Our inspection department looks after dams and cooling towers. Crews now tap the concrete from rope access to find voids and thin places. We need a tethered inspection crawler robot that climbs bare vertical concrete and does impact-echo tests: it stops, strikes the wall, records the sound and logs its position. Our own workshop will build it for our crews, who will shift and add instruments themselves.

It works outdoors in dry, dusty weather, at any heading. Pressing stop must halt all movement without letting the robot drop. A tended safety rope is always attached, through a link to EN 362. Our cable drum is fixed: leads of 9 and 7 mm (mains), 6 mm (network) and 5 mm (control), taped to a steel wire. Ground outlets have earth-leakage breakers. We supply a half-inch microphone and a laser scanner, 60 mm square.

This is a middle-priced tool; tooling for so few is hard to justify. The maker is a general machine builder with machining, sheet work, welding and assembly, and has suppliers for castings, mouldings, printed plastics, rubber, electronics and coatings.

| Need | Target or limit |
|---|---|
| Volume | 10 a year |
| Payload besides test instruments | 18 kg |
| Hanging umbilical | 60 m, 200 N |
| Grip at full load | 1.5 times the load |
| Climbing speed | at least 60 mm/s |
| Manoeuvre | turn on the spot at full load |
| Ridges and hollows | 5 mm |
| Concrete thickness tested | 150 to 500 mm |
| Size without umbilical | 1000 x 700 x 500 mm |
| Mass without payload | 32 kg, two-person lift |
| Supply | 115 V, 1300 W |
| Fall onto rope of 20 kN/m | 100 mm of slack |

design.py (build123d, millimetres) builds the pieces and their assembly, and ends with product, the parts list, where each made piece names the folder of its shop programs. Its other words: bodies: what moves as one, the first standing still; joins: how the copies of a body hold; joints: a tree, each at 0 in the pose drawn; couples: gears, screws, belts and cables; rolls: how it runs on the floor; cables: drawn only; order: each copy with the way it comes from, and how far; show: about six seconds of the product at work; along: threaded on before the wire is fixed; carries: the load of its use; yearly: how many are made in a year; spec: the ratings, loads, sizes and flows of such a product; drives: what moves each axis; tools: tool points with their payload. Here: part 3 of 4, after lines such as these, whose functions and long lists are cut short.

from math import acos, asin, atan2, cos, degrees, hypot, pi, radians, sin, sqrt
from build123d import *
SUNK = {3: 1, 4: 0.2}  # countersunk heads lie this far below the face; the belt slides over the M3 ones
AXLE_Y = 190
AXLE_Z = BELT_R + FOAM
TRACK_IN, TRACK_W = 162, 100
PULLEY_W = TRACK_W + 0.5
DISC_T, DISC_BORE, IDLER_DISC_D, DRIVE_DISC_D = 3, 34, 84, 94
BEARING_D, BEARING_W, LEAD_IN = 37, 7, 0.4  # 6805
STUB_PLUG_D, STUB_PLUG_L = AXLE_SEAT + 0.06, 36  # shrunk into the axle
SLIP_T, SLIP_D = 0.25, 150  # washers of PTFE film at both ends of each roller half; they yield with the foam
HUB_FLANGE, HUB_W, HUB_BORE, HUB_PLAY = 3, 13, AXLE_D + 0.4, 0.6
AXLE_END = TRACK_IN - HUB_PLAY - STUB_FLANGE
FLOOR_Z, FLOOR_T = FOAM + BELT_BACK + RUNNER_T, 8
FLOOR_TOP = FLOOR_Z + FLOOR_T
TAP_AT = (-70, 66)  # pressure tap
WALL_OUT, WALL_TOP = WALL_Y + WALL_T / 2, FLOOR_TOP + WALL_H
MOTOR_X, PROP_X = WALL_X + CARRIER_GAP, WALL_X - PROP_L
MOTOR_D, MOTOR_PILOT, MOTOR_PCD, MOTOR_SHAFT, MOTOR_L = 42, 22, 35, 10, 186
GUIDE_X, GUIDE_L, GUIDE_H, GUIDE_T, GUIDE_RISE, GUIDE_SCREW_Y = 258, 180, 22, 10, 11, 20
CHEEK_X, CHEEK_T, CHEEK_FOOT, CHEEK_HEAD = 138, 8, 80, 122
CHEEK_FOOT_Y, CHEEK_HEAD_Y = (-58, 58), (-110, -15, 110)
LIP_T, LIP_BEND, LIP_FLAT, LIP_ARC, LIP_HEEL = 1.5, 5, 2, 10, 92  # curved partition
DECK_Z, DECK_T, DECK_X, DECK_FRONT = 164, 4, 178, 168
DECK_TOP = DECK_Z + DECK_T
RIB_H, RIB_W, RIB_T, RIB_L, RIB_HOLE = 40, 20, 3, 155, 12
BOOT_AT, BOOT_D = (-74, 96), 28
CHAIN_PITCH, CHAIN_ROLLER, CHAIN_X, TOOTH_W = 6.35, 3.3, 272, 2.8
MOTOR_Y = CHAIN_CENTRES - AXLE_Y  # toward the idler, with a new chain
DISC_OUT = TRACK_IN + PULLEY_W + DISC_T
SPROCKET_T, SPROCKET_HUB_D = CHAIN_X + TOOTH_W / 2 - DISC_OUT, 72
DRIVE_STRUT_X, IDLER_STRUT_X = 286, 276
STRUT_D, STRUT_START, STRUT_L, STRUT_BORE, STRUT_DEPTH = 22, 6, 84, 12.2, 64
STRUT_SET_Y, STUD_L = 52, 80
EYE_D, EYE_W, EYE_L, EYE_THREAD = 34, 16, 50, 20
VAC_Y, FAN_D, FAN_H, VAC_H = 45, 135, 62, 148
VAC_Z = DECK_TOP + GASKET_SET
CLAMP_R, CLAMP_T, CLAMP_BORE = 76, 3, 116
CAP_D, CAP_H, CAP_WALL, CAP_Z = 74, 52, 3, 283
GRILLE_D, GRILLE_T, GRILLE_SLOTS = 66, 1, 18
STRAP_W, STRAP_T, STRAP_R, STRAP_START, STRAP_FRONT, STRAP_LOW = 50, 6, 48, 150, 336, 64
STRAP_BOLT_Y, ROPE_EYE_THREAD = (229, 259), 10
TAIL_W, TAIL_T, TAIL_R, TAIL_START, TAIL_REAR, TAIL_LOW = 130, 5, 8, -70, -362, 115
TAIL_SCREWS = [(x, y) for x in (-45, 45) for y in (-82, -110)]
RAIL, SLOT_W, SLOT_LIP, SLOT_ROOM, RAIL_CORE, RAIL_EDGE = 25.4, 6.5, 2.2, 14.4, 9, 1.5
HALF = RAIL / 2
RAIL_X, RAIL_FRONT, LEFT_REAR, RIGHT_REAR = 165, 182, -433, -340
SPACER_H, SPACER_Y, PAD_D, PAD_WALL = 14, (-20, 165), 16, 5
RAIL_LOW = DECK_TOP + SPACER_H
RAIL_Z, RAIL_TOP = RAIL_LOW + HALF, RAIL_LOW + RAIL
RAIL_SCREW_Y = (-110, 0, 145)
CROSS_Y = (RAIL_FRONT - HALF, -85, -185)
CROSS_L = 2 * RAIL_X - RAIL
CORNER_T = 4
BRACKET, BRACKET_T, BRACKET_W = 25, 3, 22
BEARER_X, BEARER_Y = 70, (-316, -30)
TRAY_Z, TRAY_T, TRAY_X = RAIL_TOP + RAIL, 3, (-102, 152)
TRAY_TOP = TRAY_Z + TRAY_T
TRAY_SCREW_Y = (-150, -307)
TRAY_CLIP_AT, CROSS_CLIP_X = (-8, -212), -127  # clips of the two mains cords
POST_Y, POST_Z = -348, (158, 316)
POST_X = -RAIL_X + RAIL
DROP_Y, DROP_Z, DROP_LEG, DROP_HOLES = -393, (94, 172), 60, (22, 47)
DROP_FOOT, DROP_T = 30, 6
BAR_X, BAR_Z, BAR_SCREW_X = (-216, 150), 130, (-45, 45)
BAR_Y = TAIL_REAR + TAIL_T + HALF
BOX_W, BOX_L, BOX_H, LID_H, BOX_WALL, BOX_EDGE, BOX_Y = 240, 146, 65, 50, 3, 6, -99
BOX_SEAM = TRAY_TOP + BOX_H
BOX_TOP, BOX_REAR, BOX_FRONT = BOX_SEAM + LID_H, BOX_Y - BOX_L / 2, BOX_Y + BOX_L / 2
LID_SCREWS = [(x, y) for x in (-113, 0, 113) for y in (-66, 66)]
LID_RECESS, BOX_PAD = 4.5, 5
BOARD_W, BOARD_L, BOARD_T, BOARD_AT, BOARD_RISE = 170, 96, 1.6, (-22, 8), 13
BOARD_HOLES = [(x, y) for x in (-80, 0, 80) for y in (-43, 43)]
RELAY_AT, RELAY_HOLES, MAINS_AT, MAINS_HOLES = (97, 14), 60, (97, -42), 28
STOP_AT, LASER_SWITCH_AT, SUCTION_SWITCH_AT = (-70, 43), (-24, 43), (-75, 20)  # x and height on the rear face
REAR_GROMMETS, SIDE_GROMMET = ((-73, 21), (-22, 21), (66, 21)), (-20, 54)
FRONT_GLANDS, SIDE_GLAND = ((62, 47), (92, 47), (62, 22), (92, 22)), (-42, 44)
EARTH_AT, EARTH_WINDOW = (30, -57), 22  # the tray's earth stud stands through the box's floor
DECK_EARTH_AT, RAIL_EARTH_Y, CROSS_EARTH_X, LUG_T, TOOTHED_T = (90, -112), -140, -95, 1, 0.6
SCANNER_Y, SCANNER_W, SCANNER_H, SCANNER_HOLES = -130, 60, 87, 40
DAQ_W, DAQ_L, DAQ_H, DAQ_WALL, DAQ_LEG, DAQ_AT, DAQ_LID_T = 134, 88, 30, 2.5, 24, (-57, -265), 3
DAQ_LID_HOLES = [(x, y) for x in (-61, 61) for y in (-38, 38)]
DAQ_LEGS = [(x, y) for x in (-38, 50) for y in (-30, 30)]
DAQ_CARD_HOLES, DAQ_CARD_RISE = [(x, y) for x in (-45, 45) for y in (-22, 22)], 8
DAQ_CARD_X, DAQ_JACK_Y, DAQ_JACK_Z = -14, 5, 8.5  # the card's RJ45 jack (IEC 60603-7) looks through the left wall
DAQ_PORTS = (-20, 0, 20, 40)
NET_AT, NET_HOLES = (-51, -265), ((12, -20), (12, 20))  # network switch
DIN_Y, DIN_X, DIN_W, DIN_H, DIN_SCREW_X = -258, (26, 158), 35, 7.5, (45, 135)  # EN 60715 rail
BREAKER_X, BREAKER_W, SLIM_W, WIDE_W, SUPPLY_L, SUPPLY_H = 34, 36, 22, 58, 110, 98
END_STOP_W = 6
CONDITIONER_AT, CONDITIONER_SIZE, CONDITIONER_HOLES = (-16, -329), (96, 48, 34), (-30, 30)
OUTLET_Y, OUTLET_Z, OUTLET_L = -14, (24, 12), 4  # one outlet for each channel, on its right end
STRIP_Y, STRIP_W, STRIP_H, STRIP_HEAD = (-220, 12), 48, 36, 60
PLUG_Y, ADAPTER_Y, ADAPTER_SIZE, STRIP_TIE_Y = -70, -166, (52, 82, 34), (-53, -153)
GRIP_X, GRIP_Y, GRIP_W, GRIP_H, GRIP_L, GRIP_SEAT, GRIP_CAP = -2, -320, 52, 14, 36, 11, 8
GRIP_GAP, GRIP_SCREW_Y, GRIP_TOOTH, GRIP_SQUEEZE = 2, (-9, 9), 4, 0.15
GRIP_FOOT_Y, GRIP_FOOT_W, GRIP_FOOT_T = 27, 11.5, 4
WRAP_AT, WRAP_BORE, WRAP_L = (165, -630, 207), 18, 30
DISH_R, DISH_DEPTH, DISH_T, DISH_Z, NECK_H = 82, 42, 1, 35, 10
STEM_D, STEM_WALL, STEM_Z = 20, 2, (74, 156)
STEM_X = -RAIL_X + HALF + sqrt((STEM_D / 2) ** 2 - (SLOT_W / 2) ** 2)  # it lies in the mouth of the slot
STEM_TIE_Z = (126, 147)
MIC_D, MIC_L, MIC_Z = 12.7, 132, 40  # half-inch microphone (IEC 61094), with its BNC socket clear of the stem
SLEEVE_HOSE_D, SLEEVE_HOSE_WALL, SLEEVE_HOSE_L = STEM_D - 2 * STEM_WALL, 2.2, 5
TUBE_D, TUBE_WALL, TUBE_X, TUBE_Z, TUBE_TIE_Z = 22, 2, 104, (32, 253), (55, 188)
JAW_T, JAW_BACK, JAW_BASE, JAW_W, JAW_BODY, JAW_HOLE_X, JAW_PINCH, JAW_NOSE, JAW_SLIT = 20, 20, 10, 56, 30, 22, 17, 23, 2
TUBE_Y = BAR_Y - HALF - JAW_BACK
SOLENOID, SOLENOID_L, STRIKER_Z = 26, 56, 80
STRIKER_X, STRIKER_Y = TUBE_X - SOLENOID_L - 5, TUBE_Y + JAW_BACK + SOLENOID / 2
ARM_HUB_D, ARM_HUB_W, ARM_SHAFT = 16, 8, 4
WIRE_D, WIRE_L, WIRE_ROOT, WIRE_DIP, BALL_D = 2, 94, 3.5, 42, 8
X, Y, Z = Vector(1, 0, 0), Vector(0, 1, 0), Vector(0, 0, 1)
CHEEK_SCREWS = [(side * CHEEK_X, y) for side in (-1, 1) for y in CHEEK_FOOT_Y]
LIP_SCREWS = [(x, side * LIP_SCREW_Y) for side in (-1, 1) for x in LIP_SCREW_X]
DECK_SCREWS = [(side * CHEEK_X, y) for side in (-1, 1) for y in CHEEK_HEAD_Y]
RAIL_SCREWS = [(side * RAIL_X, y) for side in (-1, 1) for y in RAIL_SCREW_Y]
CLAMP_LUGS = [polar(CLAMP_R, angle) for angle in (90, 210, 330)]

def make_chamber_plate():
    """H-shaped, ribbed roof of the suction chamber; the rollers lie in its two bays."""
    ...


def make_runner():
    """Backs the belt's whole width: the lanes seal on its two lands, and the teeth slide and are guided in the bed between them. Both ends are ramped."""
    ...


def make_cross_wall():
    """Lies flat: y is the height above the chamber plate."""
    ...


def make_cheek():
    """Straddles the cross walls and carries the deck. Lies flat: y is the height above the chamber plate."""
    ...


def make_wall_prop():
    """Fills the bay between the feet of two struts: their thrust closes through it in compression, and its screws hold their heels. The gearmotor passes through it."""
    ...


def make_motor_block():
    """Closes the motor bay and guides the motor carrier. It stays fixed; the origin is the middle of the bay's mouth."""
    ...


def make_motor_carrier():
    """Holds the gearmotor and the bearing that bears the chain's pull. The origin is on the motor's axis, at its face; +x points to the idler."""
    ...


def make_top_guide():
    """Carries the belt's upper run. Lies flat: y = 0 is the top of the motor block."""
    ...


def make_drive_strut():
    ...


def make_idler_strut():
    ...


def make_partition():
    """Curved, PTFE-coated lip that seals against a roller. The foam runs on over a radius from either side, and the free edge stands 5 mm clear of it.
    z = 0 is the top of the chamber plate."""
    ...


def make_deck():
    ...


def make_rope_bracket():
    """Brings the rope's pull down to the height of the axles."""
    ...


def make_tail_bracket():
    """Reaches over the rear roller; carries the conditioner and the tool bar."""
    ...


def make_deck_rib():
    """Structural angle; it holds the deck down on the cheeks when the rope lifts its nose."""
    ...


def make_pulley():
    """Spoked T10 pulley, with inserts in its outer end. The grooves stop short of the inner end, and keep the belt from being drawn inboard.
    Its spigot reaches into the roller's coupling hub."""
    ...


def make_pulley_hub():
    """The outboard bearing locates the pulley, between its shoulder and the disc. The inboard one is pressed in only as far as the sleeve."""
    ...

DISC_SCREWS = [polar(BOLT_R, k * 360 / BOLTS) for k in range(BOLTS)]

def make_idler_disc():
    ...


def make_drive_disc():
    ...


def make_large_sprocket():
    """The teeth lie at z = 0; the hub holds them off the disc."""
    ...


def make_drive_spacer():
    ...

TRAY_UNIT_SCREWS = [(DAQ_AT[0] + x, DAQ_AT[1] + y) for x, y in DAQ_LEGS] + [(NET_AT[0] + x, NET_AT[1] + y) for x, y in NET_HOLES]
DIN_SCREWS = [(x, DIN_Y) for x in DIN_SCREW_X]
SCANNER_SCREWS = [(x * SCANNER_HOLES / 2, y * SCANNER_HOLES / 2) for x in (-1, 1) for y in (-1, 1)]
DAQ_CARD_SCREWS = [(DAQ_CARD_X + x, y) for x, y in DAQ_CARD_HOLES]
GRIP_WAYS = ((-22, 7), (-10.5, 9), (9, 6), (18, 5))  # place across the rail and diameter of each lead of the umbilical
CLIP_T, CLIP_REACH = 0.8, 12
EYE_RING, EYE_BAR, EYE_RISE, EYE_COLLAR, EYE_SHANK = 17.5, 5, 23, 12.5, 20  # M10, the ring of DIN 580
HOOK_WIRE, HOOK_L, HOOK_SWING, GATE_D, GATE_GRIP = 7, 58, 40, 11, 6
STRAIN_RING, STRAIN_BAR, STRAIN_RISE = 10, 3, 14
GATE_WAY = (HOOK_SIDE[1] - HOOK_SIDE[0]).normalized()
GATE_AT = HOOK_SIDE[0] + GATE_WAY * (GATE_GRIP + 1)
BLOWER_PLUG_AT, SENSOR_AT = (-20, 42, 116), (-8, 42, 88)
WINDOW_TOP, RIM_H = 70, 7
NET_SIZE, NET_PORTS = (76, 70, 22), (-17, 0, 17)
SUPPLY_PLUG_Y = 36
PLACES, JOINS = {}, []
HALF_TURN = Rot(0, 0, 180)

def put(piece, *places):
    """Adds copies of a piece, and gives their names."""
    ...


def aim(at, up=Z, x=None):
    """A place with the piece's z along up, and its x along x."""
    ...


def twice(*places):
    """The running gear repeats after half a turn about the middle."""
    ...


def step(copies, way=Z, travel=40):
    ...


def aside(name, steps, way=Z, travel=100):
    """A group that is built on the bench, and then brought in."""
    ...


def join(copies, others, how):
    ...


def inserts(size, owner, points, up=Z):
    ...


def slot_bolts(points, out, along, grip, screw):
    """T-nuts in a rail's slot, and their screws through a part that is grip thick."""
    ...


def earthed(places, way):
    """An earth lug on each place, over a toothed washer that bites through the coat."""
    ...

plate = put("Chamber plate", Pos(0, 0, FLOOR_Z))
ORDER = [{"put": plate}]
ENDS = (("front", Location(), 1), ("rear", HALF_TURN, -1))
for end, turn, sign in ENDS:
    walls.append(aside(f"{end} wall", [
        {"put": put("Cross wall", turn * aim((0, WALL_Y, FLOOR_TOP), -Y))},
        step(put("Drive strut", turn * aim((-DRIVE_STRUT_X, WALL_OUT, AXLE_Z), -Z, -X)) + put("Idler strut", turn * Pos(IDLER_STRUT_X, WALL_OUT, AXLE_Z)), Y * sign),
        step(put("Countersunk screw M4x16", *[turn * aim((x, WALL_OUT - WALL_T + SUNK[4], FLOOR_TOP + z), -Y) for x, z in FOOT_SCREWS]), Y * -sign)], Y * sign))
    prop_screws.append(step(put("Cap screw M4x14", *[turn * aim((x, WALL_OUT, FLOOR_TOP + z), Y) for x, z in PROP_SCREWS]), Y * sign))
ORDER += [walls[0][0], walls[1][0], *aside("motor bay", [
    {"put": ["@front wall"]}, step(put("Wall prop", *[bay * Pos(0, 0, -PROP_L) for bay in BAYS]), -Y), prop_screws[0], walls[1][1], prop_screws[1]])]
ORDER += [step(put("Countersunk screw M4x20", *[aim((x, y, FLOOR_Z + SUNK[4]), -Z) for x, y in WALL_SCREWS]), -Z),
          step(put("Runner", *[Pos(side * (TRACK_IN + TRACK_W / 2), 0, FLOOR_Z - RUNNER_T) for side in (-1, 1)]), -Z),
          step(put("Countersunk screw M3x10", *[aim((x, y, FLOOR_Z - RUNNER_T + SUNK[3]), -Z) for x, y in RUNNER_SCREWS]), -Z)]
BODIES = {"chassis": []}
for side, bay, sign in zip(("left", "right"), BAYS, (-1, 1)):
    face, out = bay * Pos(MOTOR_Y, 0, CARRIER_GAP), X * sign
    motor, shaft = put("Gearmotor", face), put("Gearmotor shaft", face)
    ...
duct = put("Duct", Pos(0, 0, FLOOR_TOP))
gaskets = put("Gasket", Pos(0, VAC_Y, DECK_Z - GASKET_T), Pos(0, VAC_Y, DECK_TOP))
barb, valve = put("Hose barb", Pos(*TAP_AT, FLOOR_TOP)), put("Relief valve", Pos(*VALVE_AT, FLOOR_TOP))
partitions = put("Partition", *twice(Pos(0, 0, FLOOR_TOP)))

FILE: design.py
ORDER += [step(put("Top guide", *twice(aim((GUIDE_X, 0, WALL_TOP), X)))),
          step(put("Countersunk screw M3x16", *twice(*[Pos(GUIDE_X, y, WALL_TOP + GUIDE_RISE - SUNK[3]) for y in (-GUIDE_SCREW_Y, GUIDE_SCREW_Y)]))),
          step(partitions, Z, 80),
          step(put("Button screw M4x10", *[Pos(x, y, FLOOR_TOP + LIP_T) for x, y in LIP_SCREWS]), Z, 100),
          step(barb + valve, Z, 100),
          step(put("Cheek", *[aim((side * CHEEK_X, 0, FLOOR_TOP), X) for side in (-1, 1)]), Z, 100),
          step(put("Countersunk screw M4x20", *[aim((x, y, FLOOR_Z + SUNK[4]), -Z) for x, y in CHEEK_SCREWS]), -Z),
          step(duct, Z, 120),
          step(gaskets[:1])]

# Axles: the front one is driven at its left end, the rear one at its right end. They go in with bare pulleys, and lie on blocks until the rod ends are on
TYRES, PULLEYS, WHEEL_ENDS = {}, {}, []
for end, turn, sign in ENDS:
    on_axle = lambda x, way: turn * aim((way * x, AXLE_Y, AXLE_Z), X * way) * Rot(0, 0, -15)
    axle = put("Axle", on_axle(-AXLE_END, 1))
    stubs, steps = [], []
    for way, strut_x, kind in ((-1, DRIVE_STRUT_X, "Drive"), (1, IDLER_STRUT_X, "Idler")):
        out, wheel = X * (way * sign), f"{'left' if way * sign < 0 else 'right'} {end}"
        at, facing_in = lambda x: on_axle(x, way), lambda x: on_axle(x, way) * Rot(180, 0, 0)
        stubs.append(step(put(f"{kind} stub", at(AXLE_END - STUB_PLUG_L)), out, 50))
        join(stubs[-1]["put"], axle, "press")
        core, foam = put("Roller core", at(SLIP_T + HUB_PLAY + HUB_FLANGE)), put("Roller foam", at(SLIP_T))
        hubs = put("Roller hub", at(SLIP_T + HUB_PLAY)) + put("Coupling hub", facing_in(TRACK_IN - SLIP_T - HUB_PLAY))
        slips = put("Slip disc", at(0)) + put("Flank disc", at(TRACK_IN - SLIP_T))
        pulley, nave = put("Pulley", at(TRACK_IN)), put("Pulley hub", at(TRACK_IN))
        seats = at(TRACK_IN), at(TRACK_IN + PULLEY_W - BEARING_W)
        outer, inner = put("Bearing outer ring", *seats), put("Bearing inner ring", *seats)
        brass = put("Insert M4", *[at(TRACK_IN + PULLEY_W) * Pos(x, y, 0) for x, y in DISC_SCREWS])
        join(hubs, core, "press"), join(foam, core, "glue"), join(nave, pulley, "glue"), join(outer, nave, "press")
        join(brass, pulley, "press")  # knurled inserts, melted in
        if way < 0:
            covers = [put("Drive disc", at(DISC_OUT - DISC_T)), put("Large sprocket", facing_in(DISC_OUT + SPROCKET_T)),
                      put("Countersunk screw M4x20", *[at(DISC_OUT + SPROCKET_T - SUNK[4]) * Pos(x, y, 0) for x, y in DISC_SCREWS])]
        else:
            covers = [put("Idler disc", at(DISC_OUT - DISC_T)), put("Countersunk screw M4x10", *[at(DISC_OUT - SUNK[4]) * Pos(x, y, 0) for x, y in DISC_SCREWS])]
        BODIES[f"{wheel} roller"] = core + foam + hubs + slips
        BODIES[f"{wheel} wheel"] = pulley + nave + outer + brass + sum(covers, [])
        TYRES[wheel], PULLEYS[wheel] = foam[0], pulley[0]
        roller = aside(f"{wheel} roller", [{"put": core}, step(hubs[:1], -out), step(hubs[1:], out), step(foam, -out, 180)], out, 320)
        geared = aside(f"{wheel} pulley", [{"put": pulley}, step(nave, out, 110), step(brass, out), step([outer[1], inner[1]], out),
                                           step(put("Pulley sleeve", at(TRACK_IN + BEARING_W)), -out, 110), step([outer[0], inner[0]], -out)], out, 160)
        rod_end = put("Rod end", turn * aim((way * strut_x, AXLE_Y, AXLE_Z), X, -Z))
        stud = put("Tension stud", turn * aim((way * strut_x, AXLE_Y - EYE_L + EYE_THREAD, AXLE_Z), Y))
        join(stud, rod_end, "glue")  # thread locker
        nut = put("Tension nut", turn * aim((way * strut_x, WALL_OUT + STRUT_L, AXLE_Z), Y, Z))
        ORDER += [step(stud, Y * sign, 60), step(nut, Y * sign, 60), roller[0], geared[0]]
        steps += [step(slips[:1], out, 320), roller[1], step(slips[1:], out, 160), geared[1]]
        # The stud is screwed back through its slack nut into the strut while disc, spacer and rod end go on, and is then screwed out into the rod end
        run_back = {stud[0]: [0, -sign * (EYE_THREAD + 2), 0], nut[0]: [0, sign * 2, 0]}
        WHEEL_ENDS += [{**step(copies, out), "aside": run_back} for copies in (*covers, put(f"{kind} spacer", at(TRACK_IN + PULLEY_W)), rod_end)]
        WHEEL_ENDS += [step(put("Washer M6", at(strut_x + EYE_W / 2)), out), step(put("Button screw M6x12", at(strut_x + EYE_W / 2 + 1.6)), out)]
    ORDER += aside(f"{end} axle", [{"put": axle}, *stubs, *steps], Y * sign, 160)

# Tracks and chains. Each track slides on from the side, slack, over struts and bare pulleys; the nuts then tension its belt and square the axles
belts = put("Track belt", *twice(aim((-TRACK_IN - TRACK_W / 2, 0, AXLE_Z), -X)))
tracks = put("Track foam", *twice(aim((-TRACK_IN, 0, AXLE_Z), -X)))
chains = put("Chain", *twice(aim((-CHAIN_X, -MOTOR_Y, AXLE_Z), X)))
join(tracks, belts, "glue")
for side, belt, foam, out in zip(("left", "right"), belts, tracks, (-X, X)):
    ORDER += aside(f"{side} track", [{"put": [belt]}, step([foam], out, 110)], out, 140)
ORDER += [*WHEEL_ENDS, {"put": chains, "in_place": "opened"},
          step(put("Set screw M4x5", *[aim((-x - 11, y * (WALL_OUT + STRUT_SET_Y), AXLE_Z), -X) for x, y in ((DRIVE_STRUT_X, 1), (IDLER_STRUT_X, -1))]), -X),
          step(put("Set screw M4x5", *[aim((x + 11, y * (WALL_OUT + STRUT_SET_Y), AXLE_Z), X) for x, y in ((DRIVE_STRUT_X, -1), (IDLER_STRUT_X, 1))]), X)]

# Rack: the side rails slide over the heads of the cross members' end screws
left_rail, right_rail = put("Left rail", aim((-RAIL_X, RAIL_FRONT, RAIL_Z), -Y)), put("Right rail", aim((RAIL_X, RAIL_FRONT, RAIL_Z), -Y))
crosses = put("Cross member", *[aim((-CROSS_L / 2, y, RAIL_Z), X) for y in CROSS_Y])
rack = [{"put": left_rail}, step(right_rail)]
for cross, y in zip(crosses[1:], CROSS_Y[1:]):
    group = aside(cross.lower() + " with screws", [{"put": [cross]}] + [step(put("Button screw M6x20", aim((side * (CROSS_L / 2 + SLOT_LIP), y, RAIL_Z), X * side)), X * side) for side in (-1, 1)], -Y, 380)
    ORDER.append(group[0]), rack.append(group[1])
corner = [slot_bolts([(side * RAIL_X, CROSS_Y[0] - k * RAIL, RAIL_TOP) for side in (-1, 1) for k in range(3)], Z, Y, CORNER_T, "Button screw M5x10"),
          slot_bolts([(side * (RAIL_X - k * RAIL), CROSS_Y[0], RAIL_TOP) for side in (-1, 1) for k in (1, 2)], Z, X, CORNER_T, "Button screw M5x10")]
group = aside("front cross member", [{"put": crosses[:1]}, step(corner[1][0], X, 320)])
ORDER.append(group[0])
on_bearers = lambda y, z: [(side * BEARER_X, y, z) for side in (-1, 1)]
box_long = slot_bolts(on_bearers(CROSS_Y[1], RAIL_TOP), Z, X, RAIL + TRAY_T + BOX_PAD, "Button screw M5x40")
tray_long = slot_bolts(on_bearers(CROSS_Y[2], RAIL_TOP), Z, X, RAIL + TRAY_T, "Button screw M5x35")
box_short = slot_bolts(on_bearers(TRAY_SCREW_Y[0], TRAY_Z), Z, Y, TRAY_T + BOX_PAD, "Button screw M5x14")
tray_short = slot_bolts(on_bearers(TRAY_SCREW_Y[1], TRAY_Z), Z, Y, TRAY_T, "Button screw M5x10")
for built, nuts in zip(ORDER[-3:-1], (box_long[0], tray_long[0])):
    built["steps"].insert(1, step(nuts, X, 260))
clip_bolt = slot_bolts([(CROSS_CLIP_X, CROSS_Y[2], RAIL_LOW)], -Z, X, 2 * CLIP_T, "Button screw M5x8")
ORDER[-2]["steps"].insert(1, step(clip_bolt[0], -X))
deck_bolts = slot_bolts([(x, y, RAIL_LOW) for x, y in RAIL_SCREWS], -Z, Y, SPACER_H + DECK_T, "Button screw M5x25")
tray = put("Tray", Pos(0, 0, TRAY_Z))
rack += [group[1], step(corner[0][0], Y, 90), step(put("Corner plate", aim((-RAIL_X, CROSS_Y[0], RAIL_TOP), Z, -Y), aim((RAIL_X, CROSS_Y[0], RAIL_TOP), Z, -X))),
         step(corner[0][1] + corner[1][1]), step(deck_bolts[0], Y, 320),
         step(put("Bearer", *[aim(point, -Y, Z) for point in on_bearers(BEARER_Y[1], RAIL_TOP + HALF)])), step(box_short[0] + tray_short[0], -Y, 200),
         step(tray), step(tray_long[1] + tray_short[1], Z, 60)]
earth, deck_earth, on_lug = Pos(EARTH_AT[0], BOX_Y + EARTH_AT[1], TRAY_TOP), Pos(*DECK_EARTH_AT, DECK_TOP), Pos(0, 0, TOOTHED_T + LUG_T)
under_earth = earth * aim((0, 0, -TRAY_T), -Z)
rack_earths = [aim((CROSS_EARTH_X, CROSS_Y[2], RAIL_LOW), -Z, Y), *[aim((side * RAIL_X, RAIL_EARTH_Y, RAIL_LOW), -Z, X * -side) for side in (-1, 1)]]
earth_bolts = [slot_bolts([place.position for place in places], -Z, along, TOOTHED_T + LUG_T, "Button screw M5x8") for places, along in ((rack_earths[:1], X), (rack_earths[1:], Y))]
ORDER[-2]["steps"].insert(1, step(earth_bolts[0][0], -X, 80))
rack += [*earthed([under_earth], -Z), step(put("Button screw M5x14", under_earth * on_lug), -Z, 70), *earthed([earth], Z), step(put("Lock nut M5", earth * on_lug)),
         step(earth_bolts[1][0], -Y, 300), *earthed(rack_earths, -Z), step(earth_bolts[0][1] + earth_bolts[1][1], -Z)]
tray_clip, cross_clip = aim((*TRAY_CLIP_AT, TRAY_TOP), Z, Y), aim((CROSS_CLIP_X, CROSS_Y[2], RAIL_LOW), -Z, -X)
rack += [step(put("Cable clamp 6 mm", tray_clip)), step(put("Button screw M5x12", tray_clip * Pos(0, 0, 2 * CLIP_T))), step(put("Lock nut M5", aim((*TRAY_CLIP_AT, TRAY_Z), -Z)), -Z, 70),
         step(put("Cable clamp 7 mm", cross_clip), -Z), step(clip_bolt[1], -Z)]

# Network switch and acquisition box, screwed on from under the tray
daq_z = TRAY_TOP + DAQ_LEG
in_daq = lambda points, z: [(DAQ_AT[0] + x, DAQ_AT[1] + y, daq_z + z) for x, y in points]
card_place = Pos(DAQ_AT[0] + DAQ_CARD_X, DAQ_AT[1], daq_z + DAQ_CARD_RISE)
card_jack = card_place * aim((-50, DAQ_JACK_Y, DAQ_JACK_Z), -X)
daq, card, card_plug = put("Acquisition box", Pos(*DAQ_AT, daq_z)), put("Acquisition card", card_place), put("Network plug", card_jack)
join(card_plug, card, "press")  # it latches in the jack
group = aside("acquisition box", [
    {"put": daq}, inserts(3, daq, in_daq(DAQ_LID_HOLES, DAQ_H) + in_daq(DAQ_CARD_SCREWS, DAQ_CARD_RISE)), inserts(3, daq, in_daq(DAQ_LEGS, -DAQ_LEG), -Z),
    step(card), step(put("Button screw M3x6", *[Pos(p) for p in in_daq(DAQ_CARD_SCREWS, DAQ_CARD_RISE + 1.6)])),
    step(put("Clear lid", Pos(*DAQ_AT, daq_z + DAQ_H))), step(put("Button screw M3x8", *[Pos(p) for p in in_daq(DAQ_LID_HOLES, DAQ_H + DAQ_LID_T)]))])
ORDER.append(group[0])
rack += [step(put("Network switch", Pos(*NET_AT, TRAY_TOP))), group[1], step(put("Button screw M3x8", *[aim((x, y, TRAY_Z), -Z) for x, y in TRAY_UNIT_SCREWS]), -Z, 70),
         step(card_plug, -X, 20)]
rack = aside("rack", rack)
ORDER.append(rack[0])

# Deck, with rope bracket, tail, rack and suction motor
deck, boot = put("Deck", Pos(0, 0, DECK_Z)), put("Cable boot", Pos(*BOOT_AT, DECK_TOP))
vac = Pos(0, VAC_Y, VAC_Z)
blower, rotor = put("Suction motor", vac), put("Suction rotor", vac)
cap, grille = put("Motor cap", Pos(0, VAC_Y, CAP_Z)), put("Fan grille", Pos(0, VAC_Y, CAP_Z + CAP_H - GRILLE_T))
blower_plug, sensor = put("Blower plug", vac * Pos(BLOWER_PLUG_AT)), put("Vacuum sensor", vac * aim(SENSOR_AT, -X))
eye = put("Eye bolt", aim((0, STRAP_FRONT, AXLE_Z), Y, Z))
hook_place = Pos(0, STRAP_FRONT + EYE_RISE + EYE_RING, AXLE_Z) * Rot(0, 0, HOOK_SWING)
hook, gate = put("Snap hook", hook_place), put("Hook gate", hook_place * aim(GATE_AT - GATE_WAY * GATE_GRIP, GATE_WAY, Z))
hooked = aside("eye and hook", [{"put": hook + gate}, {"put": eye, "along": hook[0]}], Y, 40)
ORDER.append(hooked[0])
join(gaskets[1:], deck, "glue"), join(boot, deck, "snap"), join(grille, cap, "glue")
join(blower_plug + sensor, blower, "press")  # the plug is held by its contacts, and the sensor is strapped to the motor's frame
join(hook, eye, "linked")  # it goes on with its gate screwed open, and swings in the eye
BODIES["fan"] = rotor
on_lugs = lambda z, up=Z: [aim((x, VAC_Y + y, z), up) for x, y in CLAMP_LUGS]
ORDER += aside("deck", [
    {"put": deck}, step(boot), step(put("Rope bracket", Pos(0, STRAP_START, DECK_TOP))),
    step(put("Button screw M8x20", *[aim((0, y, DECK_Z), -Z) for y in STRAP_BOLT_Y]), -Z), step(put("Lock nut M8", *[Pos(0, y, DECK_TOP + STRAP_T) for y in STRAP_BOLT_Y])),
    hooked[1], step(put("Lock nut M10", aim((0, STRAP_FRONT - STRAP_T, AXLE_Z), -Y)), -Y),
    step(put("Tail bracket", Pos(0, TAIL_START, DECK_TOP) * HALF_TURN)),
    step(put("Button screw M5x16", *[Pos(x, y, DECK_TOP + TAIL_T) for x, y in TAIL_SCREWS])), step(put("Lock nut M5", *[aim((x, y, DECK_Z), -Z) for x, y in TAIL_SCREWS]), -Z),
    step(put("Button screw M5x14", deck_earth * aim((0, 0, -DECK_T), -Z)), -Z), *earthed([deck_earth], Z), step(put("Lock nut M5", deck_earth * on_lug)),
    step(put("Rail spacer", *[Pos(side * RAIL_X, 0, DECK_TOP) for side in (-1, 1)]) + put("Rail pad", *[Pos(side * RAIL_X, RAIL_SCREW_Y[0], DECK_TOP) for side in (-1, 1)])),
    rack[1], step(deck_bolts[1], -Z),
    step(put("Clamp pillar", *on_lugs(DECK_TOP)), Z, 160), step(put("Button screw M5x14", *on_lugs(DECK_Z, -Z)), -Z),
    step(put("Inlet screen", Pos(0, VAC_Y, DECK_TOP)), Z, 140), step(gaskets[1:], Z, 140), step(blower + rotor, Z, 140),
    step(put("Clamp ring", vac * Pos(0, 0, FAN_H)), Z, 120), step(put("Button screw M5x10", *on_lugs(VAC_Z + FAN_H + CLAMP_T)), Z, 180),
    step(cap, Z, 60), step(grille), *[step(put("Button screw M3x8", aim((0, VAC_Y + side * (CAP_D / 2 - 0.5), CAP_Z + 8), Y * side)), Y * side, 15) for side in (-1, 1)],
    step(blower_plug, Z, 70), step(sensor, -X)], Z, 140)
rib_y = (CHEEK_HEAD_Y[1] + CHEEK_HEAD_Y[2]) / 2
ORDER += [step(put("Deck rib", *[aim((side * (CHEEK_X - RIB_HOLE), rib_y, DECK_TOP), Y * -side, X * side) for side in (-1, 1)]), Z, 80),
          step(put("Button screw M4x16", *[Pos(x, y, DECK_TOP + (RIB_T if y > CHEEK_HEAD_Y[0] else 0)) for x, y in DECK_SCREWS]), Z, 100)]

# Main box
box, lid = put("Main box", Pos(0, BOX_Y, TRAY_TOP)), put("Main lid", Pos(0, BOX_Y, BOX_SEAM))
in_box = lambda points, z: [(x, BOX_Y + y, TRAY_TOP + z) for x, y in points]
board_holes = [(BOARD_AT[0] + x, BOARD_AT[1] + y) for x, y in BOARD_HOLES]
unit_holes = [(x, y + end * pitch / 2) for (x, y), pitch in ((RELAY_AT, RELAY_HOLES), (MAINS_AT, MAINS_HOLES)) for end in (-1, 1)]
on_rear = lambda x, z: aim((x, BOX_REAR, TRAY_TOP + z), -Y)
rear_grommets = put("Grommet", *[on_rear(*at) for at in REAR_GROMMETS])
side_grommet = put("Grommet", aim((-BOX_W / 2, BOX_Y + SIDE_GROMMET[0], TRAY_TOP + SIDE_GROMMET[1]), -X))
join(rear_grommets + side_grommet, box, "snap")

front_glands, side_gland = [aim((x, BOX_FRONT, TRAY_TOP + z), Y) for x, z in FRONT_GLANDS], aim((BOX_W / 2, BOX_Y + SIDE_GLAND[0], TRAY_TOP + SIDE_GLAND[1]), X)
behind = Pos(0, 0, -BOX_WALL) * Rot(180, 0, 0)
ORDER += aside("main box", [
    {"put": box}, inserts(4, box, in_box(LID_SCREWS, BOX_H)), inserts(3, box, in_box(board_holes + unit_holes, BOARD_RISE)),
    step(rear_grommets, -Y), step(side_grommet, -X), step(put("Gland", *front_glands), Y), step(put("Panel nut", *[place * behind for place in front_glands]), -Y, 8),
    step(put("Gland", side_gland), X), step(put("Panel nut", side_gland * behind), -X, 20),
    step(put("Toggle switch", on_rear(*LASER_SWITCH_AT)), Y, 25), step(put("Switch nut", on_rear(*LASER_SWITCH_AT)), -Y)], Z, 130)
scanner_place, suction_switch = Pos(0, SCANNER_Y, BOX_TOP), on_rear(SUCTION_SWITCH_AT[0], BOX_H + SUCTION_SWITCH_AT[1])
BODIES["mirror"] = put("Scanner mirror", scanner_place)
scanner = put("Scanner", scanner_place) + put("Scanner frame", scanner_place * Pos(0, 0, WINDOW_TOP)) + put("Scanner cover", scanner_place * Pos(0, 0, WINDOW_TOP + RIM_H))
ORDER += [step(box_long[1] + box_short[1], Z, 120),
          step(put("Control board", Pos(*in_box([BOARD_AT], BOARD_RISE))) + put("Blower relay", Pos(*in_box([RELAY_AT], BOARD_RISE))) + put("Mains block", Pos(*in_box([MAINS_AT], BOARD_RISE))), Z, 80),
          step(put("Button screw M3x6", *[Pos(p) for p in in_box(board_holes, BOARD_RISE + BOARD_T)]) + put("Button screw M3x8", *[Pos(p) for p in in_box(unit_holes, BOARD_RISE + 3)]), Z, 80),
          step(put("Stop switch", on_rear(*STOP_AT)) + put("Stop knob", on_rear(*STOP_AT)), -Y, 30), step(put("Panel nut", on_rear(*STOP_AT) * behind), Y),
          *aside("main lid", [{"put": lid}, step(scanner + BODIES["mirror"]), step(put("Button screw M3x8", *[aim((x, SCANNER_Y + y, BOX_TOP - BOX_WALL), -Z) for x, y in SCANNER_SCREWS]), -Z, 70),
                              step(put("Toggle switch", suction_switch), Y, 25), step(put("Switch nut", suction_switch), -Y)]),
          step(put("Cap screw M4x55", *[Pos(p) for p in in_box(LID_SCREWS, BOX_H + LID_H - LID_RECESS)]), Z, 160)]

# Breaker and supplies on their rail
din, din_z = put("DIN rail", Pos(0, DIN_Y, TRAY_TOP)), TRAY_TOP + DIN_H
SLIM_X = BREAKER_X + BREAKER_W + 0.5
WIDE_X = SLIM_X + SLIM_W + 0.5
on_rail = [put(piece, Pos(x, DIN_Y, din_z))
           for piece, x in (("End stop", BREAKER_X - END_STOP_W), ("Breaker", BREAKER_X), ("Supply 12 V", SLIM_X), ("Supply 24 V", WIDE_X), ("End stop", WIDE_X + WIDE_W))]
supply_plugs = [copy for piece, x in (("Supply plug 3-way", SLIM_X + SLIM_W / 2), ("Supply plug 6-way", WIDE_X + WIDE_W / 2))
                for copy in put(piece, *[Pos(x, DIN_Y + side * SUPPLY_PLUG_Y, din_z + SUPPLY_H) for side in (-1, 1)])]
join(sum(on_rail, []), din, "clamp")
join(supply_plugs, on_rail[2] + on_rail[3], "press")  # held by their spring contacts
grip_bolt = slot_bolts([(RAIL_X, GRIP_Y + y, RAIL_TOP) for y in GRIP_SCREW_Y], Z, Y, GRIP_H + GRIP_GAP + GRIP_CAP, "Button screw M5x30")
comb_bolt = slot_bolts([(RAIL_X, GRIP_Y + GRIP_FOOT_Y, RAIL_TOP)], Z, Y, GRIP_FOOT_T, "Button screw M5x10")
comb, cord_clamp = put("Umbilical grip", Pos(RAIL_X, GRIP_Y, RAIL_TOP)), put("Cord clamp", Pos(RAIL_X, GRIP_Y, RAIL_TOP + GRIP_H + GRIP_GAP))
strain_eye = put("Strain eye", aim((RAIL_X, RIGHT_REAR, RAIL_Z), -Y))
ORDER += [step(din), step(put("Button screw M4x12", *[Pos(x, y, TRAY_TOP + 1) for x, y in DIN_SCREWS])),
          step(put("Toothed washer M4", *[aim((x, y, TRAY_Z), -Z) for x, y in DIN_SCREWS]), -Z, 15),
          step(put("Lock nut M4", *[aim((x, y, TRAY_Z - TOOTHED_T), -Z) for x, y in DIN_SCREWS]), -Z, 15), *[step(unit, X, 140) for unit in on_rail], step(supply_plugs),
          step(comb_bolt[0] + grip_bolt[0], -Y, 70), step(comb, X, 60), step(comb_bolt[1]),
          step(cord_clamp, -Y, 50), step(grip_bolt[1]), step(strain_eye, -Y),
          {"put": put("Tape wrap", aim(Vector(WRAP_AT) - Y * WRAP_L / 2, Y)), "in_place": "wound"}]

# Power strip
on_strip = lambda y, z=0: Pos(-RAIL_X, y, RAIL_TOP + z)
strip = put("Power strip", on_strip(0)) + put("Strip rocker", on_strip(0))
plugs = put("Mains plug", on_strip(PLUG_Y, STRIP_H)) + put("Adapter", on_strip(ADAPTER_Y, STRIP_H))
ties = put("Strip tie", aim((-RAIL_X, STRIP_TIE_Y[0], RAIL_TOP), -Y)) + put("Adapter tie", aim((-RAIL_X, STRIP_TIE_Y[1], RAIL_TOP), -Y))
join(plugs, strip[:1], "press")  # held by the sockets' spring contacts
join(ties, strip[:1], "tie"), join(ties, left_rail, "tie")
ORDER += [step(strip), step(plugs), {"put": ties, "in_place": "tied"}]

# Post, on two corner brackets
rail_side = slot_bolts([(HALF - RAIL_X, POST_Y + end * RAIL, RAIL_Z) for end in (-1, 1)], X, Y, BRACKET_T, "Button screw M5x10")
post_sides = [slot_bolts([(POST_X, POST_Y + end * HALF, RAIL_Z)], Y * end, Z, BRACKET_T, "Button screw M5x10") for end in (-1, 1)]
ORDER += [step(rail_side[0], -Y, 140), step(put("Post", Pos(POST_X, POST_Y, POST_Z[0])), -Y, 120), step(post_sides[0][0] + post_sides[1][0], Z, 150),
          step(put("Corner bracket", *[aim((HALF - RAIL_X, POST_Y + end * HALF, RAIL_Z), Z * end) for end in (-1, 1)]), X, 30),
          step(post_sides[0][1], -Y), step(post_sides[1][1], Y), step(rail_side[1], X, 30)]

# Acoustic head
drop_face = -RAIL_X - HALF
hanger = slot_bolts([(-RAIL_X, DROP_Y, RAIL_LOW)], -Z, Y, DROP_T, "Button screw M5x12")
drop_bolts = slot_bolts([(drop_face, DROP_Y, RAIL_LOW - z) for z in DROP_HOLES], -X, Z, DROP_T, "Button screw M5x12")
drop_bar = put("Drop bar", Pos(-RAIL_X, DROP_Y, DROP_Z[0]))
on_stem, neck_top = lambda z, up=Z: aim((STEM_X, DROP_Y, z), up), DISH_Z + DISH_DEPTH + NECK_H
stem, sleeves = put("Stem", on_stem(STEM_Z[0])), put("Microphone sleeve", on_stem(STEM_Z[0]), on_stem(STEM_Z[1] - SLEEVE_HOSE_L))
microphone, microphone_plug = put("Microphone", on_stem(MIC_Z)), put("BNC plug", on_stem(MIC_Z + MIC_L))
dish, clip, reference = put("Reflector", on_stem(neck_top, -Z)), put("Hose clip", on_stem(neck_top - 3.3)), put("Reference microphone", on_stem(107))
stem_ties = put("Stem tie", *[Pos(-RAIL_X, DROP_Y, z) for z in STEM_TIE_Z])
join(sleeves, stem, "glue"), join(sleeves, microphone, "press"), join(clip, dish, "clamp"), join(dish, stem, "glue"), join(reference, stem, "glue")
join(stem_ties, stem, "tie"), join(stem_ties, drop_bar, "tie")
ORDER += [step(hanger[0], -Y, 60), step(put("Drop bracket", aim((drop_face - DROP_T, DROP_Y, RAIL_LOW), Y)), -Z), step(hanger[1], -Z),
          *aside("drop bar", [{"put": drop_bar}, step(drop_bolts[0], Z, 60)], -Y, 70), step(drop_bolts[1], -X),
          *aside("acoustic head", [{"put": stem}, step(sleeves[:1], -Z), step(sleeves[1:]), step(dish, Z, 130), step(clip, Z, 90), step(reference, X),
                                   step(microphone, -Z, 150)], X, 60),
          {"put": stem_ties, "in_place": "tied"}, step(microphone_plug)]

# Conditioner, tool bar and striker on the tail
conditioner_place = Pos(*CONDITIONER_AT, DECK_TOP + TAIL_T)
conditioner = [put(piece, conditioner_place)[0] for piece in ("Conditioner", "Conditioner panel", "Conditioner meter")]
bnc = put("BNC plug", *[conditioner_place * aim((-CONDITIONER_SIZE[0] / 2 - 10, y, 22), -X) for y in (-11, 11)])
join(bnc, conditioner[:1], "press"), join(microphone_plug, microphone, "press")  # bayonet plugs
bar_bolts = slot_bolts([(x, BAR_Y - HALF, BAR_Z) for x in BAR_SCREW_X], -Y, X, TAIL_T, "Button screw M5x12")
clamp_bolts = slot_bolts([(TUBE_X + side * JAW_HOLE_X, BAR_Y - HALF, BAR_Z) for side in (-1, 1)], -Y, X, JAW_BASE, "Cap screw M5x16")
clamps, tube = put("Tube clamp", *[Pos(TUBE_X, TUBE_Y, z) for z in (BAR_Z, STRIKER_Z)]), put("Striker tube", Pos(TUBE_X, TUBE_Y, TUBE_Z[0]))
pinch = put("Cap screw M5x30", *[aim((TUBE_X - JAW_BODY / 2, TUBE_Y - JAW_PINCH, z), -X) for z in (BAR_Z, STRIKER_Z)])
trail = Vector(0, -cos(radians(WIRE_DIP)), -sin(radians(WIRE_DIP)))
arm = aim((STRIKER_X, STRIKER_Y, STRIKER_Z), -X, trail)
solenoid, armature = put("Solenoid", Pos(TUBE_X, TUBE_Y + JAW_BACK, STRIKER_Z)), put("Solenoid shaft", arm)
arm_hub, wire, ball = put("Striker hub", arm), put("Striker wire", arm * Pos(WIRE_ROOT, 0, 0)), put("Striker ball", arm * Pos(WIRE_L, 0, 0))
grub = put("Set screw M3x6", arm * aim((-ARM_SHAFT / 2 + 0.5 - 6, 0, 0), -X))
join(clamps, tube, "clamp"), join(arm_hub + ball, wire, "solder")  # tin-silver, which melts below the ball's tempering heat
tube_ties = put("Tube tie", *[Pos(TUBE_X, TUBE_Y, z) for z in TUBE_TIE_Z])
join(tube_ties, tube, "tie")
BODIES["striker"] = armature + arm_hub + wire + ball + grub
striker_arm = aside("striker arm", [{"put": arm_hub}, step(wire, trail), step(ball, trail)], -X, 20)
ORDER += [step(conditioner, -Y, 70), step(put("Button screw M4x12", *[aim((CONDITIONER_AT[0] + x, CONDITIONER_AT[1], DECK_TOP), -Z) for x in CONDITIONER_HOLES]), -Z), step(bnc, -X, 15),
          *aside("tool bar", [{"put": put("Tool bar", aim((BAR_X[0], BAR_Y, BAR_Z), X))}, step(bar_bolts[0] + clamp_bolts[0], X, 240)], X, 400), step(bar_bolts[1], -Y),
          step(clamps[:1], -Y), step(clamp_bolts[1], -Y, 60), step(tube, Z, 240), step(pinch[:1], -X), striker_arm[0],
          *aside("striker head", [{"put": clamps[1:]}, step(solenoid + armature, Y),
                                  step(put("Cap screw M5x16", *[aim((TUBE_X + side * JAW_HOLE_X, TUBE_Y + JAW_BACK - JAW_BASE, STRIKER_Z), -Y) for side in (-1, 1)]), -Y, 60),
                                  striker_arm[1], step(grub, -trail)], -Z, 60),
          step(pinch[1:], -X), {"put": tube_ties, "in_place": "tied"}]


# Supplies and what hangs on them; both mains leads come from an earth-leakage breaker on the ground
#   115 V, 10 A   black umbilical lead -> fused mains block -> blower relay -> suction motor (1000 W). The relay feeds its own coil from this lead,
#                 and the suction toggle closes its isolated low-voltage input. The earth core bonds motor, tray, DIN rail, deck, side rails and rear cross member
#   115 V, 4 A    pale umbilical lead -> power strip -> plug -> 6 A breaker -> both supplies; the adapter feeds the network switch
#   24 V, 10 A    wide supply (15 A peak) -> red and black wires -> board J1 -> 12 A fuse for the drives, and 1 A fuse for the 5 V converter
#   24 V drives   stop button's first pole (J2) -> two bridge drivers -> gearmotors (J3, J5; each limited to 5.5 A; together 6 A in a climb and 8 A in a turn).
#                 A chopper and its ballast resistor take what the motors feed back
#   24 V coils    stop button's second pole (J2) -> 0.5 A fuse -> brakes (J4, J6; 0.17 A each), and 1 A fuse -> striker (J7; 0.5 A), on low-side switches
#   5 V, 0.5 A    controller, alarm, encoders (J4, J6), vacuum sensor (J8), RS-485 link to the hand controller (J9, grey umbilical lead)
#   12 V, 2.5 A   slim supply -> both poles of the laser toggle -> scanner (0.7 A); scanner, acquisition card and green umbilical lead meet at the network switch
# The stop button cuts drives and striker and lets the brakes close; coasting motors cannot hold them open. Suction needs neither the board, nor the 24 V supply, nor the power strip.
SOCKETS = {"supply": (62, -38), "stop": (22, -38), "striker": (-15, -38), "link": (-48, -38), "left motor": (25, 38), "right motor": (58, 38),
           "left encoder": (-48, 38), "right encoder": (-22, 38), "vacuum": (76, -8)}  # on the control board


def socket(name, aside=0):
    """A lead's last two points: above its socket on the control board, and in it."""
    x, y, z = in_box([BOARD_AT], BOARD_RISE + BOARD_T)[0]
    return [(x + SOCKETS[name][0] + aside, y + SOCKETS[name][1], z + rise) for rise in (14, 0.5)]


def through(at, way, reach, aside=(0, 0, 0)):
    """Two points that lead a cable straight through a gland, grommet or grip."""
    return [tuple(Vector(at) + Vector(aside) + way * length) for length in reach]


def cable(d, colour, *points):
    spots = [Vector(point) for point in points]
    legs = [b - a for a, b in zip(spots, spots[1:])]
    ways = [legs[0], *[a / a.length ** 2 + b / b.length ** 2 for a, b in zip(legs, legs[1:])], legs[-1]]
    for k, leg in enumerate(legs):
        if sorted(map(abs, leg))[1] < 1e-6:
            ways[k] = ways[k + 1] = leg
    return {"d": d, "finish": f"{colour} rubber", "through": [["chassis", [round(v, 1) for v in spot], [round(v, 3) for v in way.normalized()]] for spot, way in zip(spots, ways)]}


BLACK, GREY, PALE, RED, GREEN = "#1e1e20", "#77797c", "#d8d6cc", "#a02028", "#2f8f68"
in_rear = lambda k, aside=(0, 0, 0): through((REAR_GROMMETS[k][0], BOX_REAR, TRAY_TOP + REAR_GROMMETS[k][1]), Y, (-4, 8), aside)
in_side = lambda rise: through((-BOX_W / 2, BOX_Y + SIDE_GROMMET[0], TRAY_TOP + SIDE_GROMMET[1] + rise), X, (-4, 8))
in_front = lambda k: through((FRONT_GLANDS[k][0], BOX_FRONT, TRAY_TOP + FRONT_GLANDS[k][1]), -Y, (-28, 9))
up_boot = lambda x, y: through((*BOOT_AT, DECK_TOP), Z, (-9, 29), (x, y, 0))
gripped = lambda k: through((RAIL_X + GRIP_WAYS[k][0], GRIP_Y, RAIL_TOP + GRIP_SEAT), Y, (-GRIP_L / 2 - 4, GRIP_L / 2 + 2))
bundled = lambda x, z: [(WRAP_AT[0] + 8 + 1.3 * x, -690, WRAP_AT[2] + 1.3 * z), *through(WRAP_AT, Y, (-WRAP_L / 2, WRAP_L / 2), (x, 0, z))]
in_lug = lambda place: [tuple((place * Pos(8, 0, TOOTHED_T + rise)).position) for rise in (14, 6)]
mains_in = through(side_gland.position, -X, (-28, 9))
relay_tab = lambda x, y: in_box([(RELAY_AT[0] + x, RELAY_AT[1] + y)], BOARD_RISE + 43)[0]
mains_pole = lambda x, side=1: through(in_box([(MAINS_AT[0] + x, MAINS_AT[1] + 5 * side)], BOARD_RISE)[0], Z, (14, 18))
net_port = lambda k: through((NET_AT[0] - NET_SIZE[0] / 2, NET_AT[1] + NET_PORTS[k], TRAY_TOP + 11), X, (-12, 6))
pole = lambda x, side, ways, rise=0: (x, DIN_Y + side * SUPPLY_PLUG_Y, din_z + SUPPLY_H + 2 + ways + rise)
slim_pole = lambda k, side: [pole(SLIM_X + SLIM_W / 2 + 5 * k, side, 3, rise) for rise in (6, 0)]
wide_pole = lambda k, side: [pole(WIDE_X + WIDE_W / 2 + 5 * k, side, 6, rise) for rise in (6, 0)]
breaker_pole = lambda x, side: through((BREAKER_X + x, DIN_Y, din_z + 19), Y * side, (39, 47))
daq_port = lambda k: through((DAQ_AT[0] + DAQ_PORTS[k], DAQ_AT[1], daq_z + 20), -Y, (DAQ_L / 2 + 5, 28))
bnc_tail = lambda y: through((CONDITIONER_AT[0] - CONDITIONER_SIZE[0] / 2, CONDITIONER_AT[1] + y, DECK_TOP + TAIL_T + 22), -X, (32, 28))
outlet = lambda k: through((CONDITIONER_AT[0] + CONDITIONER_SIZE[0] / 2, CONDITIONER_AT[1] + OUTLET_Y, DECK_TOP + TAIL_T + OUTLET_Z[k]), X, (OUTLET_L, OUTLET_L + 2))
motor_tail = lambda side: through((side * (MOTOR_X - MOTOR_L), 0, AXLE_Z), X * -side, (0, 6))
sheath_end = (24, -198, 242)
clipped = lambda place, d, way: through((place * Pos(CLIP_REACH, 0, d / 2 + CLIP_T)).position, way, (-15, 15))
scanner_lead = lambda x: through((x, SCANNER_Y + SCANNER_W / 2, BOX_TOP + 12), Y, (6, 9))
rope_end = tuple((hook_place * Pos(0, HOOK_L - EYE_BAR, 0)).position)

CABLES = [
    # Umbilical: mains, network, control link and the power strip's cord
    cable(9, BLACK, *bundled(-1, 4.3), (157, -490, 211), (155, -370, 213), *gripped(1), (160, -255, 216), (175, -200, 245), (174, -160, 275), *mains_in),
    cable(6, GREEN, *bundled(5.9, 1), (173, -450, 218), *gripped(2), (166, -281, 223), (145, -280, 226), (127, -300, 226), (104, -321, 227), (15, -324, 228),
          (-65, -324, 230), (-104, -321, 232), (-120, -300, 239), *net_port(0)),
    cable(5, "#9a9a98", *bundled(4.7, -4.4), (173, -520, 205), (181, -400, 212), *gripped(3), (172, -274, 224), (142, -272, 227), (124, -296, 220), (112, -324, 226), (88, -323, 238),
          (-65, -321, 240), (-115, -311, 246), (-146, -276, 244), (-152, -246, 253), (-135, -218, 265), (-95, -203, 262), *in_rear(0, (0, 0, -2)), (-71, -146, 263), *socket("link")),
    cable(7, PALE, *bundled(-4.6, -3), (149, -490, 203), (144, -370, 212), *gripped(0), (140, -282, 205), (122, -274, 190), (90, -284, 186), (-70, -292, 186), (-108, -294, 198), (-127, -268, 205), (-132, -232, 194),
          *clipped(cross_clip, 7, Y), (-144, -125, 176), (-144, -60, 176), (-141, 30, 180), (-141, 66, 194), (-153, 76, 218), (-164, 52, 225), *through((-RAIL_X, STRIP_Y[1], RAIL_TOP + 18), Y, (16, 8))),
    # The leads are taped to a steel carrier wire every half metre, and their weight hangs by it on the strain eye
    cable(3, GREY, *bundled(0.8, -5.4), (RAIL_X, -480, 198), (RAIL_X, RIGHT_REAR - STRAIN_RISE - STRAIN_RING, RAIL_Z)),
    # Suction motor: three cores to the block, live through its fuse, live and neutral through the relay
    *[cable(2.5, colour, mains_in[1], (103 + x / 2, -145 + x / 4, 277), *mains_pole(x, -1)[::-1]) for x, colour in ((-8, BLACK), (0, PALE), (8, GREEN))],
    cable(2.5, GREEN, *mains_pole(8, -1), (94, -157, 275), (62, -156, 275), (42, -156, 266), *in_lug(earth)),
    cable(2.5, BLACK, *mains_pole(-8), (87, -130, 285), (87, -114, 300), relay_tab(-9, -18)),
    cable(2.5, PALE, *mains_pole(0), (100, -130, 287), (105, -114, 300), relay_tab(9, -18)),
    cable(2.5, GREEN, *mains_pole(8), (100, -126, 276), (77, -114, 278), (76, -58, 280), (87, -44, 282), in_front(1)[1]),
    cable(2.5, BLACK, relay_tab(-9, 0), (91, -74, 304), (92, -52, 294), in_front(1)[1]),
    cable(2.5, PALE, relay_tab(9, 0), (101, -74, 304), (95, -52, 294), in_front(1)[1]),
    cable(8, BLACK, *through((BLOWER_PLUG_AT[0], VAC_Y + BLOWER_PLUG_AT[1], VAC_Z + BLOWER_PLUG_AT[2] + 8), X, (8.5, 18)), (50, 86, 294), (88, 50, 286), *in_front(1)),
    # Earth bonds from the tray's stud to the deck, the right rail, the rear cross member and the left rail
    cable(2.5, GREEN, *in_lug(under_earth)[::-1], (48, -146, 201), (84, -122, 197), *in_lug(deck_earth)),
    cable(2.5, GREEN, *in_lug(deck_earth)[::-1], (108, -124, 191), (126, -136, 174), (146, -140, 162), *in_lug(rack_earths[2])),
    cable(2.5, GREEN, *in_lug(under_earth)[::-1], (22, -156, 197), (-66, -156, 186), (-86, -166, 163), *in_lug(rack_earths[0])),
    cable(2.5, GREEN, *in_lug(rack_earths[0])[::-1], (-105, -169, 162), (-146, -143, 162), *in_lug(rack_earths[1])),
    # Drive cables, each with motor, brake and encoder cores
    cable(7, "#5c5e62", *motor_tail(-1), (-44, 3, 98), (-48, 26, 120), (-66, 78, 128), *up_boot(-3, 4), (-74, 100, 224), (-60, 101, 254), (-35, 103, 274), (0, 104, 279), (45, 92, 282), (64, 50, 283),
          *in_front(0), (48, -50, 281), (14, -53, 276), *socket("left motor")),
    cable(7, GREY, *motor_tail(1), (44, 3, 98), (46, 26, 119), (38, 70, 120), (0, 93, 122), (-52, 95, 130), *up_boot(5, -2), (-66, 98, 229), (-50, 104, 255), (-22, 111, 266), (35, 104, 262), (66, 62, 258),
          *in_front(2), (57, -47, 266), (44, -53, 273), *socket("right motor")),
    cable(3, GREY, in_front(0)[1], (45, -44, 287), (-50, -48, 280), *socket("left encoder")),
    cable(3, GREY, in_front(2)[1], (50, -42, 268), (-28, -45, 272), *socket("right encoder")),
    # Vacuum hose and the sensor's lead
    cable(5, GREY, *through((*TAP_AT, FLOOR_TOP), Z, (13, 30)), (-78, 86, 130), *up_boot(-5, -5), (-84, 94, 228), (-92, 92, 253), *through((SENSOR_AT[0], VAC_Y + SENSOR_AT[1], VAC_Z + SENSOR_AT[2]), -X, (66, 46))),
    cable(5, BLACK, *through((SENSOR_AT[0], VAC_Y + SENSOR_AT[1], VAC_Z + SENSOR_AT[2]), X, (6, 30)), (80, 66, 254), *in_front(3), (80, -48, 261), (62, -72, 270), *socket("vacuum")),
    # Mains to the breaker and the supplies
    cable(6, BLACK, *through((-RAIL_X, PLUG_Y, RAIL_TOP + STRIP_H), Z, (34, 40)), (-157, -75, 303), (-143, -89, 312), (-132, -107, 301), (-130, -110, 276), (-130, -122, 250), (-129, -165, 243),
          (-106, -195, 241), *clipped(tray_clip, 6, X), sheath_end),
    cable(2, PALE, sheath_end, (38, -200, 256), *breaker_pole(9, 1)[::-1]),
    cable(2, BLACK, sheath_end, (52, -199, 252), *breaker_pole(27, 1)[::-1]),
    cable(2, GREEN, sheath_end, (34, -205, 275), (56, -208, 320), (68, -208, 352), (84, -213, 359), *slim_pole(1, 1)),
    cable(2, PALE, *breaker_pole(9, -1), (38, -316, 266), (29, -302, 282), (28, -260, 300), (33, -243, 315), (48, -229, 328), (66, -221, 351), *slim_pole(-1, 1)),
    cable(2, BLACK, *breaker_pole(27, -1), (62, -312, 277), (64, -287, 313), (63, -235, 326), (66, -214, 352), *slim_pole(0, 1)),
    *[cable(2, colour, *breaker_pole(x, -1), (x + 14, -318 - k, 256 - k), (112 + k, -318 - k, 257 - k), (120 + k, -319, 300), (120 + k, -319, 340), (120 + k, -307, 362), *wide_pole(k / 4 - 0.5, -1))
      for colour, x, k in ((BLACK, 27, 0), (PALE, 9, 4))],
    cable(2, GREEN, *slim_pole(1, 1)[::-1], (93, -234, 355), (104, -262, 347), (113, -283, 360), *wide_pole(-1.5, -1)),
    # 24 V and 12 V to the main box
    cable(2.5, RED, *wide_pole(-2.5, 1)[::-1], (98, -210, 359), (67, -197, 344), (49, -194, 326), (46, -189, 294), (58, -188, 263), *in_rear(2, (-2, 0, 0)), (48, -142, 269), *socket("supply", -2)),
    cable(2.5, BLACK, *wide_pole(-1.5, 1)[::-1], (100, -212, 366), (60, -201, 359), (45, -194, 330), (50, -188, 294), (62, -189, 264), *in_rear(2, (2, 0, 0)), (53, -142, 269), *socket("supply", 2)),
    cable(2.5, "#702028", *slim_pole(0, -1)[::-1], (86, -280, 355), (94, -240, 345), (90, -199, 344), (52, -190, 305), (23, -188, 301), (-12, -192, 276), (-22, -187, 262), *in_rear(1, (0, 0, 2)),
          (-21, -149, 266), (-20, -153.5, 278)),
    cable(2, BLACK, *slim_pole(-1, -1)[::-1], (82, -280, 357), (91, -243, 348), (93, -222, 346), (87, -197, 346), (50, -187, 308), (21, -186, 304), (-15, -191, 278), (-25, -186, 262),
          *in_rear(1, (-2.6, 0, 1.5)), (-25, -149, 266), (-23, -153.5, 278)),
    cable(3, BLACK, *through((4 - RAIL_X, ADAPTER_Y - ADAPTER_SIZE[1] / 2, RAIL_TOP + STRIP_H + 13), -Y, (12, 15)), (-150, -231, 265), (-136, -214, 272), (-124, -196, 256), (-70, -208, 247),
          *through((NET_AT[0], NET_AT[1] + NET_SIZE[1] / 2, TRAY_TOP + 11), Y, (8, 0))),
    # Both poles of the stop button, and the suction toggle on the blower relay's input
    *[cable(2.5, RED, (STOP_AT[0] + k, BOX_REAR + 28, TRAY_TOP + STOP_AT[1] + rise), (-60, -131 - k, 282 + rise), (-19 + pair, -129 - k, 277 + rise), *socket("stop", pair + k))
      for rise, pair in ((-2, -5), (2, 5)) for k in (-2, 2)],
    cable(1.5, RED, (-79, -153.5, 320.8), (-64, -132, 324), (70, -72, 308), relay_tab(-9, 18)),
    cable(1.5, BLACK, (-71, -153.5, 320.8), (-58, -138, 320), (66, -84, 316), (100, -68, 308), relay_tab(9, 18)),
    # Scanner: power and data
    cable(4, BLACK, *scanner_lead(-22), (-36, -79, 365), (-73, -78, 369), (-115, -54, 372), (-145, -53, 358), (-138, -52, 323), (-141, -84, 310), (-139, -111, 296), *in_side(2.1),
          (-55, -122, 291), (-30, -138, 284), (-28, -153.5, 278.8)),
    cable(4, BLACK, *scanner_lead(-12), (-28, -73, 361), (-64, -70, 361), (-117, -52, 362), (-157, -54, 349), (-147, -44, 309), (-147, -80, 293), (-140, -112, 288), *in_side(-2.1),
          (-94, -130, 278), (-79, -151, 262), *in_rear(0, (0, 0, 2.5))[::-1], (-88, -196, 254), (-114, -222, 248), (-115, -241, 247), *net_port(2)),
    # Acoustic chain: coaxial leads, whose screens are the return. Each microphone has its own channel through the conditioner to the card
    cable(4, BLACK, *through((STEM_X, DROP_Y, MIC_Z + MIC_L), Z, (18, 21)), (-130, -391, 204), (-114, -386, 190), (-89, -377, 166), (15, -375, 132), (48, -373, 138), (40, -372, 153), (-4, -372, 156), (-69, -373, 179),
          (-102, -366, 191), (-109, -349, 194), *bnc_tail(-11)),
    cable(4, GREY, *through((STEM_X + 24, DROP_Y + 9, 107), Y, (0, 5)), (-108, -368, 126), (-104, -364, 158), (-110, -338, 176), (-109, -321, 190), *bnc_tail(11)),
    cable(2.5, BLACK, *outlet(0), (48, -344, 210), (29, -345, 240), (4, -335, 272), (-45, -330, 293), (-70, -326, 285), *daq_port(0)),
    cable(2.5, BLACK, *outlet(1), (55, -346, 208), (33, -348, 241), (6, -341, 268), (-24, -339, 279), (-50, -329, 280), *daq_port(1)),
    cable(5, "#9a9a98", *through(card_jack.position, -X, (18, 20)), (-158, -262, 264), (-138, -264, 254), (-118, -265, 248), *net_port(1)),
    # Striker
    cable(4, BLACK, *through((TUBE_X, STRIKER_Y + 5, STRIKER_Z), X, (0, 4)), (119, -332, 90), (108, -324, 122), (80, -324, 168), (48, -331, 214), (23, -328, 246), (16, -296, 250), (16, -220, 250),
          (-12, -194, 253), *in_rear(1, (0, 0, -2)), (-30, -143, 267), *socket("striker")),
    # The safety rope's loop
    *[cable(4, "#a6c83c", rope_end, (x / 2 - 16, 440, AXLE_Z), (x, 468, AXLE_Z)) for x in (-70, -46)],
]


def placed(piece, shape):
    return [place * shape for place in PLACES[piece]]


if __name__ == "__main__":
    assembly = Compound(children=[
        *placed("Chamber plate", make_chamber_plate()),  # Chamber plate
        *placed("Runner", make_runner()),  # Runner
        *placed("Cross wall", make_cross_wall()),  # Cross wall
        *placed("Cheek", make_cheek()),  # Cheek
        *placed("Motor block", make_motor_block()),  # Motor block
        *placed("Motor carrier", make_motor_carrier()),  # Motor carrier
        *placed("Wall prop", make_wall_prop()),  # Wall prop
        *placed("Top guide", make_top_guide()),  # Top guide

        *placed("Drive strut", make_drive_strut()),  # Drive strut
        *placed("Idler strut", make_idler_strut()),  # Idler strut
        *placed("Partition", make_partition()),  # Partition
        *placed("Deck", make_deck()),  # Deck
        *placed("Rope bracket", make_rope_bracket()),  # Rope bracket
        *placed("Tail bracket", make_tail_bracket()),  # Tail bracket
        *placed("Deck rib", make_deck_rib()),  # Deck rib
        *placed("Pulley", make_pulley()),  # Pulley
        *placed("Pulley hub", make_pulley_hub()),  # Pulley hub
        *placed("Idler disc", make_idler_disc()),  # Idler disc
        *placed("Drive disc", make_drive_disc()),  # Drive disc
        *placed("Large sprocket", make_large_sprocket()),  # Large sprocket
        *placed("Drive spacer", make_drive_spacer()),  # Drive spacer
